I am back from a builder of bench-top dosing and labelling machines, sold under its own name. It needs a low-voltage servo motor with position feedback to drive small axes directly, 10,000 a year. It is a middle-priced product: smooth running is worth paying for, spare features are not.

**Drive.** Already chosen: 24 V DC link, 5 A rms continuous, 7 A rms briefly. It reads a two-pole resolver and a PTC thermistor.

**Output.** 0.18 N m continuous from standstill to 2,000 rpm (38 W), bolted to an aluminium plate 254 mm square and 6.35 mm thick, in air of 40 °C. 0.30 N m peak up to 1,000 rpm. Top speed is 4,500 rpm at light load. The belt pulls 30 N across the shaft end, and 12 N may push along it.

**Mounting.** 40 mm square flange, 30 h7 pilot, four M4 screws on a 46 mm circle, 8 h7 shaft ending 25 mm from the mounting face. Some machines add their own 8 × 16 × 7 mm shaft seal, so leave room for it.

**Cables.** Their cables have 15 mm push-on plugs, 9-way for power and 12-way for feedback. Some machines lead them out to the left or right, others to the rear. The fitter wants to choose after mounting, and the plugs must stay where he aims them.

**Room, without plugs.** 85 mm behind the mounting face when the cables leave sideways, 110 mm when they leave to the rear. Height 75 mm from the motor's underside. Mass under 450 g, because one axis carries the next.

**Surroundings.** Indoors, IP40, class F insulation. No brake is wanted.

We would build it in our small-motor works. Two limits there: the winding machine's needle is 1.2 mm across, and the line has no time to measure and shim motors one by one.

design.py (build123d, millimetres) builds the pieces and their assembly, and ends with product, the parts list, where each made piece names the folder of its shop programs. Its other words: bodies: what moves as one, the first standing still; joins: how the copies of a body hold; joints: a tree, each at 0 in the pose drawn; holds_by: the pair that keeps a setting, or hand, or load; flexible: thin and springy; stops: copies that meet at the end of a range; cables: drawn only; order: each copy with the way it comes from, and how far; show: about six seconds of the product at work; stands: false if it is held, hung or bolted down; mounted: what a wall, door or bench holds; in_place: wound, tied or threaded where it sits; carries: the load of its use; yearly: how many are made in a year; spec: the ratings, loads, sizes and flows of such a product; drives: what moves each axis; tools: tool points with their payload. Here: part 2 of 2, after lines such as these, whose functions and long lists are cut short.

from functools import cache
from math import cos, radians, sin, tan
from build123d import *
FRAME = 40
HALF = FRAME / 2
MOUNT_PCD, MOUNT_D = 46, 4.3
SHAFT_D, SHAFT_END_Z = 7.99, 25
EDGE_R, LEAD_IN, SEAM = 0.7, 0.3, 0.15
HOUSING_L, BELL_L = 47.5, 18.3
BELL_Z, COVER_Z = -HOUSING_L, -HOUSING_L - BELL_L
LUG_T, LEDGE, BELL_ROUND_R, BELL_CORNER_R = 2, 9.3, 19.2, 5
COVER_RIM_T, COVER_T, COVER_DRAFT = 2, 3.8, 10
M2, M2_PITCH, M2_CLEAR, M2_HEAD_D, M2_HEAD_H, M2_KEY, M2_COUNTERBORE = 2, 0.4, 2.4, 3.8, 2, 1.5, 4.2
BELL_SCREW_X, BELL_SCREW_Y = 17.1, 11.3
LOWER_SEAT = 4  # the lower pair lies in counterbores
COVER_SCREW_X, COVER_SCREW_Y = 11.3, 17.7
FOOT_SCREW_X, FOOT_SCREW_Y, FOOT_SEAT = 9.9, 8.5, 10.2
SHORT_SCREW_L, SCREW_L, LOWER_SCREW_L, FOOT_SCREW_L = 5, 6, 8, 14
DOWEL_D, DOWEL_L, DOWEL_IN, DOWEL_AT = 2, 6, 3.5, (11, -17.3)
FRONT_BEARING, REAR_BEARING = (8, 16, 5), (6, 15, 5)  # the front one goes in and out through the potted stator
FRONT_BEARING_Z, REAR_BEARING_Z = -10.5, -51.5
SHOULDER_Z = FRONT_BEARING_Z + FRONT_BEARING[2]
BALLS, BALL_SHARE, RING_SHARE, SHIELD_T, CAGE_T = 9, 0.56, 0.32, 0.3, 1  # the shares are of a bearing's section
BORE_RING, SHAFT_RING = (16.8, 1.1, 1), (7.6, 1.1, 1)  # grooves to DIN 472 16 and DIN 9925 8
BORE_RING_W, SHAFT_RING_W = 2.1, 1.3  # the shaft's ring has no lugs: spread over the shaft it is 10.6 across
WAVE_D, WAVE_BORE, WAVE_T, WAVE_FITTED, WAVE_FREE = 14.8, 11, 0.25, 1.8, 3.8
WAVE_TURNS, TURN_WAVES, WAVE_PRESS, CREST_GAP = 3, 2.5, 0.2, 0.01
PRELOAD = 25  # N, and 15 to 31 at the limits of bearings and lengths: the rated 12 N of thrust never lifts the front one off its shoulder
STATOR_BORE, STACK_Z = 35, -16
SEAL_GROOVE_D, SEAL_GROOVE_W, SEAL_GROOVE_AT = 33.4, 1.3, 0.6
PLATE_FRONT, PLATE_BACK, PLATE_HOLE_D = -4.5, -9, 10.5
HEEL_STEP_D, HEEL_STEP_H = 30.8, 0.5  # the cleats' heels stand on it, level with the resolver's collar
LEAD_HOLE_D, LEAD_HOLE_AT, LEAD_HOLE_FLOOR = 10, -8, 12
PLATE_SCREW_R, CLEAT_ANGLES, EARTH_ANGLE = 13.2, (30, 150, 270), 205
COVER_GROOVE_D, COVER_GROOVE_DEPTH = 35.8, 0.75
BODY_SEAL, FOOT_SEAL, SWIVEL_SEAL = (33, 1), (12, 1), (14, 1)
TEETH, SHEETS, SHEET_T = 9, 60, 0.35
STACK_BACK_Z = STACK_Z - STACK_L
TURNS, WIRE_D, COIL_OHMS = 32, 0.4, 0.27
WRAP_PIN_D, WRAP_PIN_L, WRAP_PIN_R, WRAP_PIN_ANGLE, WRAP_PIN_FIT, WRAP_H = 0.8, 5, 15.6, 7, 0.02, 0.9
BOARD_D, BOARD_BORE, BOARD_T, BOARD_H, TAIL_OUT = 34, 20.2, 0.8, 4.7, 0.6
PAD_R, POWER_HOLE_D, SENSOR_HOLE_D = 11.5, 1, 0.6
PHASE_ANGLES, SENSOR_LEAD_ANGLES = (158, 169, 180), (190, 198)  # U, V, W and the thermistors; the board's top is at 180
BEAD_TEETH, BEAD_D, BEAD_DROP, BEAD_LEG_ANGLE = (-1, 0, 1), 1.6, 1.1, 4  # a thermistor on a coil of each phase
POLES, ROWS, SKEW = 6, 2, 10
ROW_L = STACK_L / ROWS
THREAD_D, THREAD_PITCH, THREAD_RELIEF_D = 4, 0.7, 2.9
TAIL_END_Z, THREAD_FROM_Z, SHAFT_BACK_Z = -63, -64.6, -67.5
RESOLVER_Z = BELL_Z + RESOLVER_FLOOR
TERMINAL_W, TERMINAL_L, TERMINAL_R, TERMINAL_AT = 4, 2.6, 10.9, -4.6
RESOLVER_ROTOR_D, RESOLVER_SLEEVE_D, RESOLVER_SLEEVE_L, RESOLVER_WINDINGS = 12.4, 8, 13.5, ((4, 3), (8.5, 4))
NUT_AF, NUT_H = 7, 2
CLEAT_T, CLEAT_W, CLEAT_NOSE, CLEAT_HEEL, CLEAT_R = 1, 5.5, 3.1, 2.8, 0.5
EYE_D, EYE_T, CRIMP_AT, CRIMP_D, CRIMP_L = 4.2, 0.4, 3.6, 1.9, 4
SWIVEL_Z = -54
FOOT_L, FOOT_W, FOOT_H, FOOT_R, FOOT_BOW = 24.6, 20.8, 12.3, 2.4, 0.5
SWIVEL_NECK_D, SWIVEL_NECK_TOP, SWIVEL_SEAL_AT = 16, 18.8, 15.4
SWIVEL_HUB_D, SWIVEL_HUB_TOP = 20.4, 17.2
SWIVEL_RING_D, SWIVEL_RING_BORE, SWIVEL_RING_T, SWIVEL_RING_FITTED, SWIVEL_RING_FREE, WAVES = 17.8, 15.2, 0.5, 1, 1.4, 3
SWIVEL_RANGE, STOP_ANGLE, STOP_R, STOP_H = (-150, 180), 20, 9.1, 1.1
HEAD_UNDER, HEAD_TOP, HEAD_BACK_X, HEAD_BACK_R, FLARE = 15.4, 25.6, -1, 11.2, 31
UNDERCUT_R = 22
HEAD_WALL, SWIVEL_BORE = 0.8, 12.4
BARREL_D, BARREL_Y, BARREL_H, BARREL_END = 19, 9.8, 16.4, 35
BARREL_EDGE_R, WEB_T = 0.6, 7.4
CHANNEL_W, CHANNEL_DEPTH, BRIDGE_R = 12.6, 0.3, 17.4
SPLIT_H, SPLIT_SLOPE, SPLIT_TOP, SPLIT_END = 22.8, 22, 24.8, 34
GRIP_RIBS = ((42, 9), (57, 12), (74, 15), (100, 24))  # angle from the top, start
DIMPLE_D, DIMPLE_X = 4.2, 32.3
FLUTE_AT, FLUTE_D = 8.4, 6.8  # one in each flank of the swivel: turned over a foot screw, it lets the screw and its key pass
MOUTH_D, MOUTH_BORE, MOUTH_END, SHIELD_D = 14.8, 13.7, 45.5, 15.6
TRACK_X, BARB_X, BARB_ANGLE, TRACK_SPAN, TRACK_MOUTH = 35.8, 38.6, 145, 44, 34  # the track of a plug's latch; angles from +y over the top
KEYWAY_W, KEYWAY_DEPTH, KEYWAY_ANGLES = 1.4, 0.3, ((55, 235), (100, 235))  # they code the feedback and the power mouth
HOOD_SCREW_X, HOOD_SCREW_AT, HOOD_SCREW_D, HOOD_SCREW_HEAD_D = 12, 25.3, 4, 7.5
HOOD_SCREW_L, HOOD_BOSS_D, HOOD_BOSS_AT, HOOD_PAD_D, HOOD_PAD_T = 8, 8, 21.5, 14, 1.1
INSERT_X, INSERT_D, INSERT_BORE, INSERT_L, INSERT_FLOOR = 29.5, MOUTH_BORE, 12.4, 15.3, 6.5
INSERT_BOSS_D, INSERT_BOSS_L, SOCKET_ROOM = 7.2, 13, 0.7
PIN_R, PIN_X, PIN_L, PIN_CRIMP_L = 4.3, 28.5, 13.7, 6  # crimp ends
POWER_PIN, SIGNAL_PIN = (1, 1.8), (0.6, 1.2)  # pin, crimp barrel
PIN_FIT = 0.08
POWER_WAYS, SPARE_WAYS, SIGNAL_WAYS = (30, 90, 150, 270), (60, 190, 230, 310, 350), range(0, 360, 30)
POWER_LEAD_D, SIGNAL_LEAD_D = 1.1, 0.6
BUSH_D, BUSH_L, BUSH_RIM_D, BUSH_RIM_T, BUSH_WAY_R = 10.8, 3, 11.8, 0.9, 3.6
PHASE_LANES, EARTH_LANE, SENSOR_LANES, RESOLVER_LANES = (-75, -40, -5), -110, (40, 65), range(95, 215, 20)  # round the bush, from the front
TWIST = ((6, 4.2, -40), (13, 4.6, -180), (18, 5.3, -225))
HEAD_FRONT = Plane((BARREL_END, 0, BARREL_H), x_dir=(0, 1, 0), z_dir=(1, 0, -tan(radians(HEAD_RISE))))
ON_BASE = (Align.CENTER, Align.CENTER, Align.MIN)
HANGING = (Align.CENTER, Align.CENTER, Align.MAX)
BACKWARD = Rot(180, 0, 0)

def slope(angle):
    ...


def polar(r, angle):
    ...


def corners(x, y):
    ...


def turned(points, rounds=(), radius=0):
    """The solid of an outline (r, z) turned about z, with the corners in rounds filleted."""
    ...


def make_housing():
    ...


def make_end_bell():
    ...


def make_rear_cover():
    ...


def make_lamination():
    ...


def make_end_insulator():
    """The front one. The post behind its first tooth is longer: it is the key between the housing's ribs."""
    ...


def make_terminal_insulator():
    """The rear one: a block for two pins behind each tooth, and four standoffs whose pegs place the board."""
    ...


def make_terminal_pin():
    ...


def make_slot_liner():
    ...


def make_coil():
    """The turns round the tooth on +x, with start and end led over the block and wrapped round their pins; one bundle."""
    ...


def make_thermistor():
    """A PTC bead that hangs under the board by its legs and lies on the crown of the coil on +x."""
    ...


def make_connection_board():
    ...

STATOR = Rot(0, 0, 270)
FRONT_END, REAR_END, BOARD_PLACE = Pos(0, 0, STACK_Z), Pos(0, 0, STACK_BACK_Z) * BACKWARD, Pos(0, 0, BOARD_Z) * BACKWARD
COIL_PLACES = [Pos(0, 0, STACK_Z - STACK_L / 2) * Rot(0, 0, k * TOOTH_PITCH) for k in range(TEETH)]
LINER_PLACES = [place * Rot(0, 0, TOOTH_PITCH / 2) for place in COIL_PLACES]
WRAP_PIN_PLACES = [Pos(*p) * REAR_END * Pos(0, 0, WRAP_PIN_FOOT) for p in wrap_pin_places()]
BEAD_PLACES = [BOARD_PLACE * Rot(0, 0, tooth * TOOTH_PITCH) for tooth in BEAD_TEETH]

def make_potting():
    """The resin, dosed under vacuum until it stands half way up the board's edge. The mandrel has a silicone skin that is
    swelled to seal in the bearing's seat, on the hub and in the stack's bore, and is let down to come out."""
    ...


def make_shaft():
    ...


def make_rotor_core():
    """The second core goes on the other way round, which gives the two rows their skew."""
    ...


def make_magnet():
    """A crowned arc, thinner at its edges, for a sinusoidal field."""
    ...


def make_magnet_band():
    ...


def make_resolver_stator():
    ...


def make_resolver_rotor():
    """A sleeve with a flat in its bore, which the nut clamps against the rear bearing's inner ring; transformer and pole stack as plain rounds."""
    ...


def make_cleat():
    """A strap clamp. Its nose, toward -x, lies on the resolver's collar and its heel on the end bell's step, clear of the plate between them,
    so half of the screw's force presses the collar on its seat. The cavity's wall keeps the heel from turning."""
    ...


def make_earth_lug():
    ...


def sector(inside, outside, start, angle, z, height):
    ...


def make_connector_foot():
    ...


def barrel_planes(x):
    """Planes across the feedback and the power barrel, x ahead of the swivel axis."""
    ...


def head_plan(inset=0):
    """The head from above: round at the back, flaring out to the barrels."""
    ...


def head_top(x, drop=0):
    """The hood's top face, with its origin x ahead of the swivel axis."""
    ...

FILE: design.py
@cache
def head_form(inset=0, end=BARREL_END):
    """The head's body behind the mouths, or a smaller one that lies inset from it."""
    with BuildPart() as head:
        with BuildSketch(HEAD_FRONT.offset(end - BARREL_END)):
            with GridLocations(2 * BARREL_Y, 0, 2, 1):
                Circle(BARREL_D / 2 - inset)
        extrude(amount=-2 * BARREL_END)
        fillet(head.edges().filter_by(lambda e: e.bounding_box().min.X > 0), BARREL_EDGE_R)
        with BuildSketch(HEAD_FRONT.offset(end - BARREL_END - BARREL_EDGE_R - SEAM)):
            Rectangle(2 * BARREL_Y, WEB_T - 2 * inset)
        extrude(amount=-2 * BARREL_END)
        with BuildSketch(Plane.XY.offset(BARREL_H - 2)):
            Circle(BRIDGE_R - inset)
            Rectangle(FRAME, 2 * BARREL_Y, mode=Mode.INTERSECT)
        extrude(amount=BARREL_D)
        extrude(head_plan(inset), FRAME, dir=(0, 0, 1), mode=Mode.INTERSECT)
        split(bisect_by=head_top(0, inset), keep=Keep.BOTTOM)
        under, reach = HEAD_UNDER + inset, UNDERCUT_R + inset / 2
        add(turned([(0, 0), (reach + under, 0), (reach, under), (0, under)]), mode=Mode.SUBTRACT)
    return head.part


def below_split(drop=0):
    """All that lies under the slanted joint of swivel and hood."""
    knee = (SPLIT_H - SPLIT_TOP) / slope(SPLIT_SLOPE)
    with BuildPart() as below:
        with BuildSketch(Plane.XZ.shift_origin((0, 0, -drop))):
            Polygon((-HALF, 0), (SPLIT_END, 0), (SPLIT_END, SPLIT_H - SPLIT_END * slope(SPLIT_SLOPE)), (knee, SPLIT_TOP), (-HALF, SPLIT_TOP), align=None)
        extrude(amount=FRAME, both=True)
    return below.part


def mouth():
    """A mouth, about z, blended into its barrel. Two opposite tracks lead the plug's latches round a barb."""
    r, end = SHIELD_D / 2, MOUTH_END + 0.2
    spot = lambda angle, x: (r * sin(radians(angle)), x)
    with BuildPart() as tube:
        add(turned([(0, BARREL_END - 1), (r + 1.5, BARREL_END - 1), (r, BARREL_END + 0.5), (r, MOUTH_END - SEAM), (r - SEAM, MOUTH_END), (0, MOUTH_END)]))
        with BuildPart(mode=Mode.SUBTRACT):
            for angle in (BARB_ANGLE, BARB_ANGLE + 180):
                with BuildSketch(Plane.YZ.rotated((0, 0, angle))) as track:
                    with BuildLine():
                        ramp = ThreePointArc(spot(0, BARB_X), spot(-20, BARB_X + 3), spot(-TRACK_MOUTH, end))
                        Polyline(ramp @ 1, spot(TRACK_SPAN, end), spot(TRACK_SPAN, TRACK_X), spot(-TRACK_SPAN, TRACK_X), spot(-TRACK_SPAN, BARB_X), ramp @ 0)
                    make_face()
                    fillet(track.vertices().sort_by_distance(spot(TRACK_SPAN, TRACK_X))[0], 1.5)
                extrude(amount=SHIELD_D, dir=(*polar(1, angle), 0))
            Cylinder(MOUTH_D / 2, end, align=ON_BASE, mode=Mode.SUBTRACT)
    return tube.part


def flutes(wall=0):
    """The room of the two flutes, or with their walls."""
    with BuildPart() as pair:
        with Locations(*[Pos(HEAD_BACK_X, 0) * Rot(0, 0, side * FLARE) * Pos(FLUTE_AT, side * HEAD_BACK_R) for side in (-1, 1)]):
            Cylinder(FLUTE_D / 2 + wall, FRAME, align=ON_BASE)
    return pair.part


@cache
def head_shell():
    """Swivel and hood as one hollow shell."""
    with BuildPart() as shell:
        add(head_form())
        with Locations(head_top(0, CHANNEL_DEPTH)):
            Box(FRAME, CHANNEL_W, 1, align=ON_BASE, mode=Mode.SUBTRACT)
        with Locations(*barrel_planes(0)):
            add(mouth())
        add(head_form(HEAD_WALL, BARREL_END - 2 * HEAD_WALL) - flutes(HEAD_WALL), mode=Mode.SUBTRACT)
        with BuildSketch(*barrel_planes(INSERT_X)):
            Circle(MOUTH_BORE / 2)
        extrude(amount=MOUTH_END - INSERT_X, mode=Mode.SUBTRACT)
    return shell.part


def make_connector_swivel():
    with BuildPart() as swivel:
        add(head_shell())
        add(below_split(), mode=Mode.INTERSECT)
        add(below_split(-1) - below_split(SEAM) - head_form(0.4, BARREL_END + 1), mode=Mode.SUBTRACT)
        add(flutes(), mode=Mode.SUBTRACT)
        with Locations((0, 0, FOOT_H)):
            Cylinder(SWIVEL_HUB_D / 2, SWIVEL_HUB_TOP - FOOT_H, align=ON_BASE)
        with Locations((HOOD_SCREW_X, 0, HEAD_UNDER)):
            Cylinder(HOOD_BOSS_D / 2, HOOD_BOSS_AT - HEAD_UNDER, align=ON_BASE)
        with Locations((0, 0, SWIVEL_HUB_TOP)):  # room for the retaining ring
            Cylinder(SWIVEL_RING_D / 2 + 0.4, HOOD_BOSS_AT, align=ON_BASE, mode=Mode.SUBTRACT)
        with Locations((HOOD_SCREW_X, 0, HOOD_BOSS_AT)):
            Hole(HOOD_SCREW_D / 2, HOOD_BOSS_AT - HEAD_UNDER - 0.5)
        Hole(SWIVEL_NECK_D / 2 + 0.03)
        track = SWIVEL_RANGE[1] - SWIVEL_RANGE[0] + STOP_ANGLE
        add(sector(SWIVEL_NECK_D / 2 - 1, STOP_R + 0.2, 180 - SWIVEL_RANGE[1] - STOP_ANGLE / 2, track, FOOT_H, STOP_H + 0.2), mode=Mode.SUBTRACT)
    return swivel.part


def make_connector_hood():
    with BuildPart() as hood:
        add(head_shell())
        add(below_split(), mode=Mode.SUBTRACT)
        for plane, angles in zip(barrel_planes(TRACK_X), KEYWAY_ANGLES):
            with BuildSketch(plane):
                with Locations(*[Rot(0, 0, angle) * Pos(MOUTH_BORE / 2, 0) for angle in angles]):
                    Rectangle(2 * KEYWAY_DEPTH, KEYWAY_W)
            extrude(amount=MOUTH_END - TRACK_X, mode=Mode.SUBTRACT)
        for angle, start in GRIP_RIBS:
            across, up = polar(BARREL_D / 2 - 0.1, 90 - angle)
            with BuildSketch(HEAD_FRONT.offset(-1)):
                with Locations((BARREL_Y + across, up), (-BARREL_Y - across, up)):
                    Circle(0.25)
            extrude(amount=start + 1 - BARREL_END)
        with Locations(head_top(DIMPLE_X)), GridLocations(0, 2 * BARREL_Y, 1, 2):
            Hole(DIMPLE_D / 2, 0.25)
        # Boss for the screw, on a pad under the roof
        with BuildSketch(head_top(HOOD_SCREW_X, HEAD_WALL)):
            Circle(HOOD_PAD_D / 2)
            with Locations((-HOOD_SCREW_X, 0)):
                Circle(BRIDGE_R - HEAD_WALL / 2, mode=Mode.INTERSECT)
        extrude(amount=-HOOD_PAD_T)
        with Locations((HOOD_SCREW_X, 0, HOOD_BOSS_AT)):
            Cone(HOOD_BOSS_D / 2, HOOD_SCREW_HEAD_D / 2 + 0.8, HOOD_SCREW_AT - HOOD_BOSS_AT, align=ON_BASE)
        with Locations((HOOD_SCREW_X, 0, HOOD_SCREW_AT)):
            Cylinder(HOOD_SCREW_HEAD_D / 2 + 0.4, 2, align=ON_BASE, mode=Mode.SUBTRACT)
            CounterSinkHole(HOOD_SCREW_D / 2 + 0.15, HOOD_SCREW_HEAD_D / 2, HOOD_SCREW_AT - HOOD_BOSS_AT, 90)
    return hood.part


def make_hood_screw():
    """DIN 965: countersunk, with a six-lobe socket."""
    head, shank = HOOD_SCREW_HEAD_D / 2, HOOD_SCREW_D / 2
    with BuildPart() as screw:
        add(turned([(0, 0.4), (head, 0.4), (head, 0), (shank, shank - head), (shank, 0.9 - HOOD_SCREW_L), (shank - 0.4, 0.5 - HOOD_SCREW_L), (0, 0.5 - HOOD_SCREW_L)]))
        with BuildSketch(Plane.XY.offset(0.4)):
            Circle(2)
            with PolarLocations(2.2, 6):
                Circle(0.8, mode=Mode.SUBTRACT)
        extrude(amount=-1.6, mode=Mode.SUBTRACT)
    return screw.part


def insert(*ways):
    """A contact carrier with its sleeve and a middle boss that is fluted for the plug's sockets; ways are (pin, angles)."""
    with BuildPart() as carrier:
        Cylinder(INSERT_D / 2, INSERT_L, align=ON_BASE)
        with Locations((0, 0, INSERT_FLOOR)):
            Cylinder(INSERT_BORE / 2, INSERT_L, align=ON_BASE, mode=Mode.SUBTRACT)
        Cylinder(INSERT_BOSS_D / 2, INSERT_BOSS_L, align=ON_BASE)
        with Locations((0, 0, INSERT_FLOOR)), PolarLocations(INSERT_BORE / 2, 3, 75):
            Box(0.8, 1.4, INSERT_L - INSERT_FLOOR - 1, align=ON_BASE)
        for (pin, barrel), angles in ways:
            with Locations(*[polar(PIN_R, angle) for angle in angles]):
                Cylinder((barrel - PIN_FIT) / 2, PIN_X + PIN_CRIMP_L - INSERT_X, align=ON_BASE, mode=Mode.SUBTRACT)
                Hole(pin / 2, INSERT_FLOOR)
            with Locations(*[(*polar(PIN_R, angle), INSERT_FLOOR) for angle in angles]):
                Cylinder(pin / 2 + SOCKET_ROOM, INSERT_BOSS_L, align=ON_BASE, mode=Mode.SUBTRACT)
    return carrier.part


def make_power_insert():
    return insert((POWER_PIN, POWER_WAYS), (SIGNAL_PIN, SPARE_WAYS))


def make_feedback_insert():
    return insert((SIGNAL_PIN, SIGNAL_WAYS))


def contact(pin, barrel):
    with BuildPart() as turned_pin:
        Cylinder(pin / 2, PIN_L, align=ON_BASE)
        fillet(turned_pin.edges().sort_by(Axis.Z)[-1], 0.4 * pin)
        Cylinder(barrel / 2, PIN_CRIMP_L, align=ON_BASE)
        Hole(barrel / 2 - 0.25, PIN_CRIMP_L / 2)
    return turned_pin.part


def make_power_contact():
    return contact(*POWER_PIN)


def make_signal_contact():
    return contact(*SIGNAL_PIN)


# ---------------------------------------------------------------- standard parts


def make_lead_bush():
    """Squeezed in the lead hole, with its rim under the foot. It grips each lead in a way of its own, so that no pull reaches a solder joint."""
    with BuildPart() as bush:
        Cylinder(BUSH_D / 2, BUSH_L, align=HANGING)
        chamfer(bush.edges().sort_by(Axis.Z)[0], LEAD_IN)
        Cylinder(BUSH_RIM_D / 2, BUSH_RIM_T, align=ON_BASE)
        for d, lanes in ((POWER_LEAD_D, (*PHASE_LANES, EARTH_LANE)), (SIGNAL_LEAD_D, (*SENSOR_LANES, *RESOLVER_LANES))):
            with Locations(*[polar(BUSH_WAY_R, lane) for lane in lanes]):
                Hole(d / 2)
    return bush.part


def make_dowel():
    with BuildPart() as dowel:
        Cylinder(DOWEL_D / 2, DOWEL_L, align=ON_BASE)
        chamfer(dowel.edges().filter_by(GeomType.CIRCLE), DOWEL_D / 10)
    return dowel.part


def cap_screw(length):
    with BuildPart() as screw:
        Cylinder(M2_HEAD_D / 2, M2_HEAD_H, align=ON_BASE)
        Cylinder(M2 / 2, length, align=HANGING)
        chamfer([screw.edges().sort_by(Axis.Z)[k] for k in (0, -1)], 0.2)
        with BuildSketch(Plane.XY.offset(M2_HEAD_H)):
            RegularPolygon(M2_KEY / 2, 6, major_radius=False)
        extrude(amount=-1.1, mode=Mode.SUBTRACT)
    return screw.part


def make_resolver_nut():
    with BuildPart() as nut:
        with BuildSketch():
            RegularPolygon(NUT_AF / 2, 6, major_radius=False)
        extrude(amount=NUT_H)
        add(turned([(THREAD_D / 2, 0), (NUT_AF / 2, 0), (NUT_AF / 2 + 1.25, NUT_H / 2), (NUT_AF / 2, NUT_H), (THREAD_D / 2, NUT_H)]), mode=Mode.INTERSECT)
    return nut.part


def inner_ring(bore, outside, width):
    section = (outside - bore) / 2
    with BuildPart() as ring:
        Cylinder(bore / 2 + RING_SHARE * section, width, align=ON_BASE)
        Hole(bore / 2)
        chamfer(ring.edges().filter_by(GeomType.CIRCLE).group_by(SortBy.RADIUS)[0], 0.2)
        with Locations((0, 0, width / 2)):
            Torus((bore + outside) / 4, BALL_SHARE * section / 2 + 0.02, mode=Mode.SUBTRACT)
    return ring.part


def outer_ring(bore, outside, width):
    """The outer ring with its two shields; balls and cage are one body with it."""
    section = (outside - bore) / 2
    with BuildPart() as ring:
        Cylinder(outside / 2, width, align=ON_BASE)
        chamfer(ring.edges().filter_by(GeomType.CIRCLE), 0.2)
        Hole(outside / 2 - RING_SHARE * section)
        with BuildSketch(Plane.XY.offset(SHIELD_T), Plane.XY.offset(width - 2 * SHIELD_T)):
            Circle(outside / 2 - RING_SHARE * section)
            Circle(bore / 2 + RING_SHARE * section + 0.05, mode=Mode.SUBTRACT)
        extrude(amount=SHIELD_T)
        with Locations((0, 0, width / 2)), PolarLocations((bore + outside) / 4, BALLS, 15):
            Sphere(BALL_SHARE * section / 2)
        with BuildSketch(Plane.XY.offset(width / 2)):
            Circle((bore + outside) / 4 + CAGE_T / 2)
            Circle((bore + outside) / 4 - CAGE_T / 2, mode=Mode.SUBTRACT)
        extrude(amount=CAGE_T / 2, both=True)
    return ring.part


def retaining_ring(groove, thickness, width, lugs=True):
    """A ring that seats at the groove's diameter and stands width out of it (inward if negative), open at +y."""
    out, r = (1 if width > 0 else -1), groove / 2
    with BuildPart() as ring:
        with BuildSketch():
            with Locations((0, -0.2 * width if lugs else 0)):
                free = Circle(r + (0.8 if lugs else 1) * width, mode=Mode.PRIVATE)
            seat = Circle(r, mode=Mode.PRIVATE)
            add(free - seat if out > 0 else seat - free)
            eyes = [(side * 0.95 * abs(width), r + 0.6 * width - 0.45 * width**2 / r) for side in (-1, 1)]
            if lugs:
                with Locations(*eyes):
                    Circle(0.55 * abs(width))
                    Circle(0.25 * abs(width), mode=Mode.SUBTRACT)
                add(seat, mode=Mode.SUBTRACT if out > 0 else Mode.INTERSECT)
            Rectangle(abs(width), groove, align=(Align.CENTER, Align.MIN), mode=Mode.SUBTRACT)
        extrude(amount=thickness)
    return ring.part


def wave_ring(outside, bore, thickness, free, gap=0):
    """Drawn about z = 0 at its free height, which is more than the room that it sits in; gap opens it at +x."""
    height = lambda angle: (free - thickness) / 2 * cos(radians(WAVES * angle)) - thickness / 2
    wave = lambda d: Edge.make_spline([Vector(*polar(d / 2, a), height(a)) for a in range(0, 360, 10)], periodic=True)
    with BuildPart() as ring:
        add(Solid.extrude(Face.make_surface_from_curves(wave(bore), wave(outside)), (0, 0, thickness)))
        if gap:
            Box(outside, gap, 2 * free, align=(Align.MIN, Align.CENTER, Align.CENTER), mode=Mode.SUBTRACT)
    return ring.part


def make_wave_washer():
    """One flat wire, coiled crest to crest. Drawn about z = 0, squeezed from its free height until it just presses into bearing and floor."""
    height, step = WAVE_FITTED + 2 * WAVE_PRESS, round(180 / TURN_WAVES)
    pitch = height / WAVE_TURNS
    crests = [turn * pitch + k % 2 * (pitch - WAVE_T - CREST_GAP) - height / 2 for turn in range(WAVE_TURNS) for k in range(360 // step + 1)]
    path = [(0, crests[0])] + [((k + share) * step, start + (end - start) * sin(radians(90 * share))**2)
                               for k, (start, end) in enumerate(zip(crests, crests[1:])) for share in (0.25, 0.5, 0.75, 1)]
    rim = lambda d: Edge.make_spline([Vector(*polar(d / 2, angle), z) for angle, z in path], parameters=[angle for angle, _ in path])
    with BuildPart() as washer:
        add(Solid.extrude(Face.make_surface_from_curves(rim(WAVE_BORE), rim(WAVE_D)), (0, 0, WAVE_T)))
    return washer.part


def make_swivel_ring():
    return wave_ring(SWIVEL_RING_D, SWIVEL_RING_BORE, SWIVEL_RING_T, SWIVEL_RING_FREE, gap=1.5)


def o_ring(bore, cord):
    with BuildPart() as ring:
        Torus((bore + cord) / 2, cord / 2)
    return ring.part


# ---------------------------------------------------------------- places

MOTOR = Pos(0, 0, HALF) * Plane.YZ.location
CONNECTOR = Pos(SWIVEL_Z, 0, FRAME)
BUSH = Pos(BELL_Z + LEAD_HOLE_AT, 0, FRAME)
PLATE_Z = BELL_Z + PLATE_BACK


def at(z, x=0, y=0):
    return MOTOR * Pos(x, y, z)


def on_plate(angle, lift=0):
    return at(PLATE_Z - lift) * Rot(0, 0, angle) * Pos(PLATE_SCREW_R, 0) * BACKWARD


def in_barrel(side, x, angle=None):
    """Side 0 is the feedback barrel and 1 the power barrel; with an angle, the place of that contact."""
    place = CONNECTOR * barrel_planes(x)[side].location
    return place if angle is None else place * Pos(*polar(PIN_R, angle))


EARTH_LUG = on_plate(EARTH_ANGLE) * Rot(0, 0, 98)
ROW_PLACES = [at(STACK_Z - ROW_L), at(STACK_Z - ROW_L) * BACKWARD]

if __name__ == "__main__":
    lamination, core, magnet, cleat = make_lamination(), make_rotor_core(), make_magnet(), make_cleat()
    power_contact, signal_contact, body_seal = make_power_contact(), make_signal_contact(), o_ring(*BODY_SEAL)
    short_screw, screw, lower_screw, foot_screw = map(cap_screw, (SHORT_SCREW_L, SCREW_L, LOWER_SCREW_L, FOOT_SCREW_L))
    bell_screws, stator = corners(BELL_SCREW_X, BELL_SCREW_Y), MOTOR * STATOR
    assembly = Compound(children=[
        MOTOR * make_housing(),  # Housing-1
        at(BELL_Z) * make_end_bell(),  # End bell-1
        at(COVER_Z) * make_rear_cover(),  # Rear cover-1
        at(BELL_Z + SEAL_GROOVE_AT + SEAL_GROOVE_W / 2) * body_seal,  # Body seal-1
        at(COVER_Z - COVER_GROOVE_DEPTH / 2) * body_seal,  # Body seal-2
        at(BELL_Z + DOWEL_IN - DOWEL_L, *DOWEL_AT) * make_dowel(),  # Dowel-1
        *[at(BELL_Z - LUG_T, *p) * BACKWARD * screw for p in bell_screws[:2]],  # Upper bell screw
        *[at(BELL_Z - LOWER_SEAT, *p) * BACKWARD * lower_screw for p in bell_screws[2:]],  # Lower bell screw
        *[at(COVER_Z - COVER_RIM_T, *p) * BACKWARD * screw for p in corners(COVER_SCREW_X, COVER_SCREW_Y)],  # Cover screw
        *[stator * Pos(0, 0, STACK_Z - (k + 1) * SHEET_T) * lamination for k in range(SHEETS)],  # Lamination
        stator * FRONT_END * make_end_insulator(),  # End insulator-1
        stator * REAR_END * make_terminal_insulator(),  # Terminal insulator-1
        *[stator * place * make_terminal_pin() for place in WRAP_PIN_PLACES],  # Terminal pin
        *[stator * place * make_slot_liner() for place in LINER_PLACES],  # Slot liner
        *[stator * place * make_coil() for place in COIL_PLACES],  # Coil
        stator * BOARD_PLACE * make_connection_board(),  # Connection board-1
        *[stator * place * make_thermistor() for place in BEAD_PLACES],  # Thermistor
        stator * make_potting(),  # Potting-1
        MOTOR * make_shaft(),  # Shaft-1
        *[row * core for row in ROW_PLACES],  # Rotor core
        *[row * Rot(0, 0, k * 360 / POLES + SKEW / 2) * Pos(0, 0, 0.05) * magnet for row in ROW_PLACES for k in range(POLES)],  # Magnet
        at(STACK_BACK_Z) * make_magnet_band(),  # Magnet band-1
        at(FRONT_BEARING_Z) * inner_ring(*FRONT_BEARING),  # Front bearing inner-1
        at(FRONT_BEARING_Z) * outer_ring(*FRONT_BEARING),  # Front bearing outer-1
        at(REAR_BEARING_Z) * inner_ring(*REAR_BEARING),  # Rear bearing inner-1
        at(REAR_BEARING_Z) * outer_ring(*REAR_BEARING),  # Rear bearing outer-1
        at(FRONT_BEARING_Z - BORE_RING[2]) * retaining_ring(BORE_RING[0], BORE_RING[2], -BORE_RING_W),  # Bore ring-1
        at(SHOULDER_Z) * retaining_ring(SHAFT_RING[0], SHAFT_RING[2], SHAFT_RING_W, lugs=False),  # Shaft ring-1
        at(REAR_BEARING_Z - WAVE_FITTED / 2) * make_wave_washer(),  # Wave washer-1
        at(RESOLVER_Z) * make_resolver_stator(),  # Resolver stator-1
        at(REAR_BEARING_Z) * make_resolver_rotor(),  # Resolver rotor-1
        at(REAR_BEARING_Z - RESOLVER_SLEEVE_L - NUT_H) * make_resolver_nut(),  # Resolver nut-1
        *[on_plate(angle, HEEL_STEP_H) * cleat for angle in CLEAT_ANGLES],  # Cleat
        *[on_plate(angle, HEEL_STEP_H + CLEAT_T) * short_screw for angle in CLEAT_ANGLES],  # Cleat screw
        EARTH_LUG * make_earth_lug(),  # Earth lug-1
        on_plate(EARTH_ANGLE, EYE_T) * short_screw,  # Earth screw-1
        BUSH * make_lead_bush(),  # Lead bush-1
        CONNECTOR * make_connector_foot(),  # Connector foot-1
        BUSH * Pos(0, 0, COVER_GROOVE_DEPTH / 2) * o_ring(*FOOT_SEAL),  # Foot seal-1
        *[CONNECTOR * Pos(*p, FOOT_SEAT) * foot_screw for p in corners(FOOT_SCREW_X, FOOT_SCREW_Y)],  # Foot screw
        CONNECTOR * Pos(0, 0, SWIVEL_SEAL_AT) * o_ring(*SWIVEL_SEAL),  # Swivel seal-1
        CONNECTOR * make_connector_swivel(),  # Connector swivel-1
        CONNECTOR * Pos(0, 0, SWIVEL_HUB_TOP + SWIVEL_RING_FITTED / 2) * make_swivel_ring(),  # Swivel ring-1
        CONNECTOR * make_connector_hood(),  # Connector hood-1
        CONNECTOR * Pos(HOOD_SCREW_X, 0, HOOD_SCREW_AT) * make_hood_screw(),  # Hood screw-1
        in_barrel(0, INSERT_X) * make_feedback_insert(),  # Feedback insert-1
        in_barrel(1, INSERT_X) * make_power_insert(),  # Power insert-1
        *[in_barrel(0, PIN_X, angle) * signal_contact for angle in SIGNAL_WAYS],  # Signal contact
        *[in_barrel(1, PIN_X, angle) * power_contact for angle in POWER_WAYS],  # Power contact
    ])


def point(place, x=0, y=0, z=0):
    return [round(v, 2) for v in (place * Pos(x, y, z)).position]


def over_foot(x, y, z):
    return point(CONNECTOR, x, y, z)


def to_contact(d, colour, start, lane, side, angle):
    """A lead: the points of start, through the bush at lane, up the twist, over the neck's rim, past the hood's screw and into a contact."""
    way, (across, up) = 2 * side - 1, polar(PIN_R, angle)
    low, high, top = [(*polar(r, lane + turn), height) for height, r, turn in TWIST]
    climb = lambda step, rise: [*[round(v, 2) for v in polar(1, lane + TWIST[step][2] - 90)], rise]
    arch = (top[0] + 4.5, top[1] + 3 * way, HOOD_BOSS_AT + 2)
    return {"d": d, "finish": colour + " plastic", "through": [
        *[["frame", *p] for p in start],
        *[["frame", point(BUSH, *polar(BUSH_WAY_R, lane), height), UP] for height in (-BUSH_L, BUSH_RIM_T)],
        ["frame", point(BUSH, low[0] + 0.3, *low[1:]), climb(0, 1)],
        ["swivel", over_foot(*high), climb(1, 0.5)],
        ["swivel", over_foot(*top), UP],
        ["swivel", over_foot(*arch), [1, way, 0]],
        ["swivel", over_foot(HOOD_SCREW_X + 6, BARREL_Y * way + across, HOOD_BOSS_AT + 0.5 + up / 2), [1, -0.3 * way, -0.2]],
        ["swivel", point(in_barrel(side, PIN_X, angle)), AHEAD]]}


def from_board(angle):
    """From a pad of the board, back into the end bell's ring."""
    return [(point(MOTOR * STATOR * BOARD_PLACE, *polar(PAD_R, angle), BOARD_T), BEHIND),
            (point(at(BELL_Z - 0.5) * STATOR * BACKWARD, *polar(PAD_R + 0.5, angle)), BEHIND)]


def from_resolver(x, y):
    return [(point(at(RESOLVER_Z), y, TERMINAL_R, TERMINAL_AT + x), UP)]


def copies(name, count, first=1):
    return [f"{name}-{k}" for k in range(first, first + count)]


def put(names, way, travel):
    return {"put": [names] if isinstance(names, str) else names, "from": way, "travel": travel}


def tapped(d, pitch, start, end, male=False):
    return {"male": male, "d": d, "pitch": pitch, "from": list(start), "to": list(end)}


AHEAD, BEHIND, UP = [1, 0, 0], [-1, 0, 0], [0, 0, 1]
LAMINATIONS, COILS, LINERS = copies("Lamination", SHEETS), copies("Coil", TEETH), copies("Slot liner", TEETH)
MAGNETS = copies("Magnet", ROWS * POLES)
WRAP_PINS, BEADS = copies("Terminal pin", 2 * TEETH), copies("Thermistor", len(BEAD_TEETH))
INSULATORS = ["End insulator-1", "Terminal insulator-1"]
SIGNAL_CONTACTS, POWER_CONTACTS = copies("Signal contact", len(SIGNAL_WAYS)), copies("Power contact", len(POWER_WAYS))
TWIN = "twin swivel receptacle, 15 mm push-on series, 9-way power and 12-way feedback, 14 A"
RESOLVER = "frameless two-pole resolver, size 08, 7 V 10 kHz, ratio 0.5, 5 mm bore with flat"
BLACK, NICKEL = "#1c1c1e paint", "chrome"
EARTH_WAY = [
    (point(EARTH_LUG, CRIMP_AT, 0, CRIMP_L), BEHIND),
    (point(at(COVER_Z + 1.6), *polar(PLATE_SCREW_R, 170)), [0, 0.17, 1]),
    (point(at(COVER_Z + 1.6), *polar(PLATE_SCREW_R, 135)), [0, 0.7, 0.7]),
    (point(at(PLATE_Z - 3.5), *polar(PLATE_SCREW_R, 108)), [1, 0.2, 0.2])]

product = {
    "name": "Low-voltage servo motor, 40 mm flange, 24 V",
    "yearly": 10000,
    "pieces": {
        "Housing": {"folder": "housing", "material": "aluminium A380", "finish": BLACK},  # the turned face and pilot are bright
        "End bell": {"folder": "end_bell", "material": "aluminium A380", "finish": BLACK},
        "Rear cover": {"folder": "rear_cover", "material": "aluminium A380", "finish": BLACK},
        "Lamination": {"folder": "lamination", "material": "electrical steel M270-35A", "finish": "steel"},
        "End insulator": {"folder": "end_insulator", "material": "PPS-GF40", "finish": "#b89a68 plastic"},
        "Terminal insulator": {"folder": "terminal_insulator", "material": "PPS-GF40", "finish": "#b89a68 plastic"},
        "Slot liner": {"folder": "slot_liner", "material": "card", "finish": "#efe3b8 plastic"},  # aramid paper
        "Connection board": {"folder": "connection_board", "material": "FR4", "finish": "green plastic"},
        "Shaft": {"folder": "shaft", "material": "stainless steel 420", "finish": "stainless steel",
                  "threads": [tapped(THREAD_D, THREAD_PITCH, (0, 0, THREAD_FROM_Z), (0, 0, SHAFT_BACK_Z), male=True)]},
        "Rotor core": {"folder": "rotor_core", "material": "sintered steel", "finish": "steel"},
        "Cleat": {"folder": "cleat", "material": "stainless spring steel 301", "finish": "stainless steel"},
        # Wire, resin and tape are bought as stock; the maker winds, pours and wraps them
        "Coil": {"bought": f"enamelled copper wire {WIRE_D} mm, class F, {TURNS} turns", "material": "copper", "finish": "copper", "grams": 2.4},
        "Terminal pin": {"bought": f"coil-former terminal pin {WRAP_PIN_D} x {WRAP_PIN_L}, tinned, with a knurled foot", "material": "phosphor bronze", "finish": "tin"},
        "Thermistor": {"bought": "PTC thermistor bead 155 C", "finish": "blue plastic", "grams": 0.02},
        "Potting": {"bought": "heat-conducting epoxy potting resin, class F", "material": "resin", "finish": "clear", "grams": 16},
        "Magnet": {"bought": "NdFeB arc magnet N38SH, nickel-plated", "finish": "nickel", "grams": 0.86},
        "Magnet band": {"bought": "resin-soaked glass banding tape 0.2 mm", "finish": "clear", "grams": 0.4},
        "Front bearing inner": {"bought": "BEARING 688"},
        "Front bearing outer": {"bought": "BEARING 688"},
        "Rear bearing inner": {"bought": "BEARING 696"},
        "Rear bearing outer": {"bought": "BEARING 696"},
        "Bore ring": {"bought": "inverted retaining ring JV 16x1", "material": "spring steel", "finish": "blackened steel", "flexible": True},
        "Shaft ring": {"bought": "lugless snap ring for shafts DIN 9925 8x1", "material": "spring steel", "finish": "blackened steel", "flexible": True},
        "Wave washer": {"bought": f"crest-to-crest bearing preload wave washer {WAVE_D}x{WAVE_BORE}x{WAVE_T}, {WAVE_TURNS} turns, {WAVE_FREE} mm free, {PRELOAD} N at {WAVE_FITTED}",
                        "material": "spring steel", "finish": "steel", "flexible": True},
        "Resolver stator": {"bought": RESOLVER, "finish": "steel", "grams": 16},
        "Resolver rotor": {"bought": RESOLVER, "finish": "steel", "grams": 6},
        "Resolver nut": {"bought": f"ISO4035 M{THREAD_D}"},
        "Earth lug": {"bought": "right-angle locking ring terminal M2, toothed eye, tinned copper", "material": "copper", "finish": "tin", "grams": 0.1},
        "Lead bush": {"bought": f"12-way wire-seal grommet for a {LEAD_HOLE_D} mm hole", "material": "silicone", "finish": "#b5482a plastic"},
        "Dowel": {"bought": f"ISO2338 {DOWEL_D}x{DOWEL_L}"},
        "Body seal": {"bought": "ORING {}x{}".format(*BODY_SEAL), "material": "rubber FKM"},
        "Foot seal": {"bought": "ORING {}x{}".format(*FOOT_SEAL), "material": "rubber FKM"},
        "Swivel seal": {"bought": "ORING {}x{}".format(*SWIVEL_SEAL), "material": "rubber FKM"},
        "Upper bell screw": {"bought": f"ISO4762 M2x{SCREW_L}", "finish": "blackened steel"},
        "Lower bell screw": {"bought": f"ISO4762 M2x{LOWER_SCREW_L}", "finish": "blackened steel"},
        "Cover screw": {"bought": f"ISO4762 M2x{SCREW_L}", "finish": "blackened steel"},
        "Foot screw": {"bought": f"ISO4762 M2x{FOOT_SCREW_L}", "finish": "blackened steel"},
        "Cleat screw": {"bought": f"ISO4762 M2x{SHORT_SCREW_L}"},
        "Earth screw": {"bought": f"ISO4762 M2x{SHORT_SCREW_L}"},
        "Connector foot": {"bought": TWIN, "material": "zinc", "finish": NICKEL},
        "Connector swivel": {"bought": TWIN, "material": "zinc", "finish": NICKEL,
                             "threads": [tapped(HOOD_SCREW_D, THREAD_PITCH, (HOOD_SCREW_X, 0, HOOD_BOSS_AT), (HOOD_SCREW_X, 0, HEAD_UNDER + 0.5))]},
        "Connector hood": {"bought": TWIN, "material": "zinc", "finish": NICKEL},
        "Swivel ring": {"bought": TWIN, "material": "spring steel", "finish": "steel", "flexible": True},
        "Hood screw": {"bought": f"countersunk six-lobe screw DIN 965 M4x{HOOD_SCREW_L}", "material": "bolt steel 23MnB4", "finish": "zinc steel",
                       "threads": [tapped(HOOD_SCREW_D, THREAD_PITCH, (0, 0, -2), (0, 0, 0.5 - HOOD_SCREW_L), male=True)]},
        "Feedback insert": {"bought": TWIN, "material": "PA6-GF30", "finish": "#3f9a35 plastic"},
        "Power insert": {"bought": TWIN, "material": "PA6-GF30", "finish": "#e0661c plastic"},
        "Signal contact": {"bought": "crimp pin contact 0.6 mm, gilt, 3.6 A", "material": "brass C360", "finish": "gold"},

        "Power contact": {"bought": "crimp pin contact 1 mm, gilt, 14 A", "material": "brass C360", "finish": "gold"},
    },
    "bodies": {
        "frame": ["Housing-1"],
        "rotor": ["Shaft-1", *copies("Rotor core", ROWS), *MAGNETS, "Magnet band-1", "Front bearing inner-1", "Rear bearing inner-1",
                  "Shaft ring-1", "Resolver rotor-1", "Resolver nut-1"],
        "swivel": ["Connector swivel-1", "Connector hood-1", "Hood screw-1", "Feedback insert-1", "Power insert-1", *SIGNAL_CONTACTS, *POWER_CONTACTS],
    },
    "joins": [
        *[[a, b, "glue"] for a, b in zip(LAMINATIONS, LAMINATIONS[1:])],  # bonding varnish on the strip
        *[[sheet, "Housing-1", "press"] for sheet in LAMINATIONS[3:]],  # shrink fit; the first three lie over the bore's relief
        *[[coil, end, "linked"] for coil in COILS for end in INSULATORS],
        *[[pin, "Terminal insulator-1", "press"] for pin in WRAP_PINS],
        *[[pin, COILS[k // 2], "solder"] for k, pin in enumerate(WRAP_PINS)],
        *[[name, "Connection board-1", "solder"] for name in (*WRAP_PINS, *BEADS)],
        *[["Potting-1", name, "glue"] for name in ("Housing-1", "Connection board-1", *INSULATORS, *COILS, *LINERS)],
        ["Dowel-1", "Housing-1", "press"],
        *[[name, "Shaft-1", "press"] for name in ("Front bearing inner-1", "Rear bearing inner-1")],
        *[[core, "Shaft-1", "glue"] for core in copies("Rotor core", ROWS)],  # retaining compound for 175 C; the flat takes the torque
        *[[magnet, f"Rotor core-{k // POLES + 1}", "glue"] for k, magnet in enumerate(MAGNETS)],
        *[["Magnet band-1", magnet, "glue"] for magnet in MAGNETS],
        # Thread locker, medium strength
        *[[name, "Housing-1", "glue"] for name in (*copies("Upper bell screw", 2), *copies("Lower bell screw", 2), "Foot screw-2", "Foot screw-3")],
        *[[name, "End bell-1", "glue"] for name in (*copies("Cover screw", 4), *copies("Cleat screw", 3), "Foot screw-1", "Foot screw-4")],
        ["Resolver nut-1", "Shaft-1", "glue"],
        ["Bore ring-1", "Housing-1", "snap"],
        ["Shaft ring-1", "Shaft-1", "snap"],
        ["Swivel ring-1", "Connector foot-1", "snap"],
        # The contacts latch in their inserts and come out with a release tool
        *[[pin, "Feedback insert-1", "press"] for pin in SIGNAL_CONTACTS],
        *[[pin, "Power insert-1", "press"] for pin in POWER_CONTACTS],
    ],
    "joints": [
        {"name": "shaft", "type": "hinge", "on": "frame", "moves": "rotor", "at": point(at(FRONT_BEARING_Z)), "axis": AHEAD},
        {"name": "swivel", "type": "hinge", "on": "frame", "moves": "swivel", "at": over_foot(0, 0, SWIVEL_SEAL_AT), "axis": UP,
         "range": list(SWIVEL_RANGE), "holds_by": ["Swivel ring-1", "Connector swivel-1"]},
    ],
    "stops": [{"joint": "swivel", "at": end, "between": ["Connector swivel-1", "Connector foot-1"]} for end in SWIVEL_RANGE],
    # Rated torque holds from standstill to the rated 2000 rpm (38 W), with the flange on a 254 x 254 x 6.35 aluminium plate in air of 40 C;
    # a smaller mount derates it. The speed is the top speed: there the 24 V link leaves 0.09 N m. Peak torque holds to 1000 rpm.
    "drives": [{"joint": "shaft", "by": ["Coil-1", "Magnet-1"], "rated": 0.18, "peak": 0.3, "speed": 4500 * 6, "brake": False}],
    "tools": [{"on": "Shaft-1", "at": point(at(SHAFT_END_Z)), "payload_kg": 3}],
    # Rails, all from the external drive, which also holds the current limit and the stop circuit:
    #   phases U, V, W: 24 V link, 3.75 A rms at stall, 6.3 A rms at peak torque; power contacts, three 0.34 mm2 leads, board, nine coils in star
    #   earth: power contact, 0.34 mm2 lead, lug on the end bell
    #   resolver: 7 V 10 kHz 50 mA excitation, sine and cosine back to the drive's feedback input; six 0.05 mm2 leads
    #   thermistors: three in series, one a phase, on the drive's PTC input, 1 mA; two 0.05 mm2 leads to the board. There is no brake.
    # All twelve leads end in crimp contacts of the two keyed inserts.
    "cables": [
        *[to_contact(POWER_LEAD_D, colour, from_board(pad), lane, 1, way)
          for colour, pad, lane, way in zip(("blue", "brown", "violet"), PHASE_ANGLES, PHASE_LANES, POWER_WAYS[2::-1])],
        to_contact(POWER_LEAD_D, "#9ab520", EARTH_WAY, EARTH_LANE, 1, POWER_WAYS[3]),
        *[to_contact(SIGNAL_LEAD_D, "white", from_board(pad), lane, 0, way) for pad, lane, way in zip(SENSOR_LEAD_ANGLES, SENSOR_LANES, SIGNAL_WAYS[3:])],
        *[to_contact(SIGNAL_LEAD_D, colour, from_resolver(*pad), lane, 0, way) for colour, pad, lane, way in zip(
            ("red", "black", "yellow", "blue", "orange", "grey"), [(x, y) for y in (1.2, 0, -1.2) for x in (0.5, -0.5)], RESOLVER_LANES, SIGNAL_WAYS[5:])],
    ],
    "order": [
        {"put": ["Housing-1"]},
        {"group": "stator", "steps": [
            {"put": LAMINATIONS[:1]},
            *[put(sheet, BEHIND, 5) for sheet in LAMINATIONS[1:]],
            put(LINERS, BEHIND, 25),
            put("End insulator-1", AHEAD, 10),
            {"group": "terminals", "steps": [{"put": ["Terminal insulator-1"]}, put(WRAP_PINS, BEHIND, 8)]},
            put("@terminals", BEHIND, 10),
            {"put": COILS, "in_place": "wound"},  # by needle, from pin to pin; the wraps are then dip-soldered
            {"group": "ring board", "steps": [{"put": ["Connection board-1"]}, put(BEADS, AHEAD, 5)]},
            put("@ring board", BEHIND, 10)]},
        put("@stator", BEHIND, HOUSING_L),  # into the housing at 200 C, with its key between the ribs, down to the shoulder
        {"put": ["Potting-1"], "in_place": "poured"},
        put("Dowel-1", BEHIND, 10),
        put(["Front bearing inner-1", "Front bearing outer-1"], BEHIND, HOUSING_L),
        put("Bore ring-1", BEHIND, HOUSING_L),
        {"group": "rotor", "steps": [
            {"put": ["Shaft-1"]},
            *[put(core, BEHIND, 55) for core in copies("Rotor core", ROWS)],
            put(MAGNETS[:POLES], AHEAD, 55),
            put(MAGNETS[POLES:], BEHIND, 45),
            {"put": ["Magnet band-1"], "in_place": "wound"},
            put(["Rear bearing inner-1", "Rear bearing outer-1"], BEHIND, 25)]},
        put("@rotor", BEHIND, 80),  # a sleeve in the seal recess backs the front bearing's inner ring
        put("Shaft ring-1", AHEAD, 35),  # pushed over a cone by a tube
        {"group": "bell", "steps": [{"put": ["End bell-1"]}, put("Body seal-1", AHEAD, 10), put("Wave washer-1", AHEAD, 15)]},
        put("@bell", BEHIND, 30),  # the five leads of the stator go straight through its slot, and are kept taut from behind
        *[{"put": [name], "path": [[-SCREW_L - 0.3, 0, 0], [0, 10 * side, 0]]} for name, side in zip(copies("Upper bell screw", 2), (-1, 1))],
        put(copies("Lower bell screw", 2), BEHIND, 25),
        put(["Resolver stator-1", "Resolver rotor-1"], BEHIND, 20),
        put("Resolver nut-1", BEHIND, 10),  # 0.8 N m
        put([*copies("Cleat", 3), "Earth lug-1"], BEHIND, 15),
        # Phasing: key, dowel and flats bring the resolver within a few degrees of its zero. Direct current from U to V and W locks the rotor,
        # the resolver's stator is turned until its sine is nil and its cosine positive, and then the cleats' screws are tightened to 0.2 N m.
        put([*copies("Cleat screw", 3), "Earth screw-1"], BEHIND, 20),
        put("Lead bush-1", UP, 10),  # the leads are fed up from the open cavity and through it, and are then crimped
        {"group": "foot", "steps": [{"put": ["Connector foot-1"]}, put("Foot seal-1", [0, 0, -1], 5), put("Swivel seal-1", UP, 10)]},
        put("@foot", UP, 20),
        put(copies("Foot screw", 4), UP, 20),
        put("Connector swivel-1", UP, 20),
        put("Swivel ring-1", UP, 15),
        {"group": "hood", "steps": [
            {"put": ["Connector hood-1"]},
            {"group": "feedback", "steps": [{"put": ["Feedback insert-1"]}, put(SIGNAL_CONTACTS, BEHIND, 15)]},
            {"group": "power", "steps": [{"put": ["Power insert-1"]}, put(POWER_CONTACTS, BEHIND, 15)]},
            put("@feedback", AHEAD, 20),
            put("@power", AHEAD, 20)]},
        put("@hood", UP, 25),  # the leads' spare length is laid into the neck as their twist
        put("Hood screw-1", UP, 15),
        {"group": "cover", "steps": [{"put": ["Rear cover-1"]}, put("Body seal-2", AHEAD, 5)]},
        put("@cover", BEHIND, 10),
        put(copies("Cover screw", 4), BEHIND, 15),
    ],
    "show": [
        {"move": {"shaft": 180}, "seconds": 0.8},
        {"move": {"shaft": 90}, "seconds": 0.6},
        {"move": {"swivel": SWIVEL_RANGE[1]}, "seconds": 1.3},
        {"move": {"shaft": 1800}, "seconds": 2, "steady": True},
        {"move": {"swivel": 0, "shaft": 1080}, "seconds": 1.3},
    ],
    "carries": [{"on": ["Shaft-1"], "newtons": 30}],
    "stands": False,
    "mounted": ["Housing-1"],
    "spec": {
        "size": [SHAFT_END_Z - COVER_Z + COVER_T, FRAME, None], "grams": 350, "volts": 24, "watts": 38, "ip": 40,  # watts at the shaft
        "mates": [["Housing-1", f"PCD {MOUNT_PCD}"]],
        "loads": [{"joint": "shaft", "newton_metres": 0.3}, {"on": "Shaft-1", "newtons": 12, "way": BEHIND, "at": point(at(SHAFT_END_Z))}],
    },
}
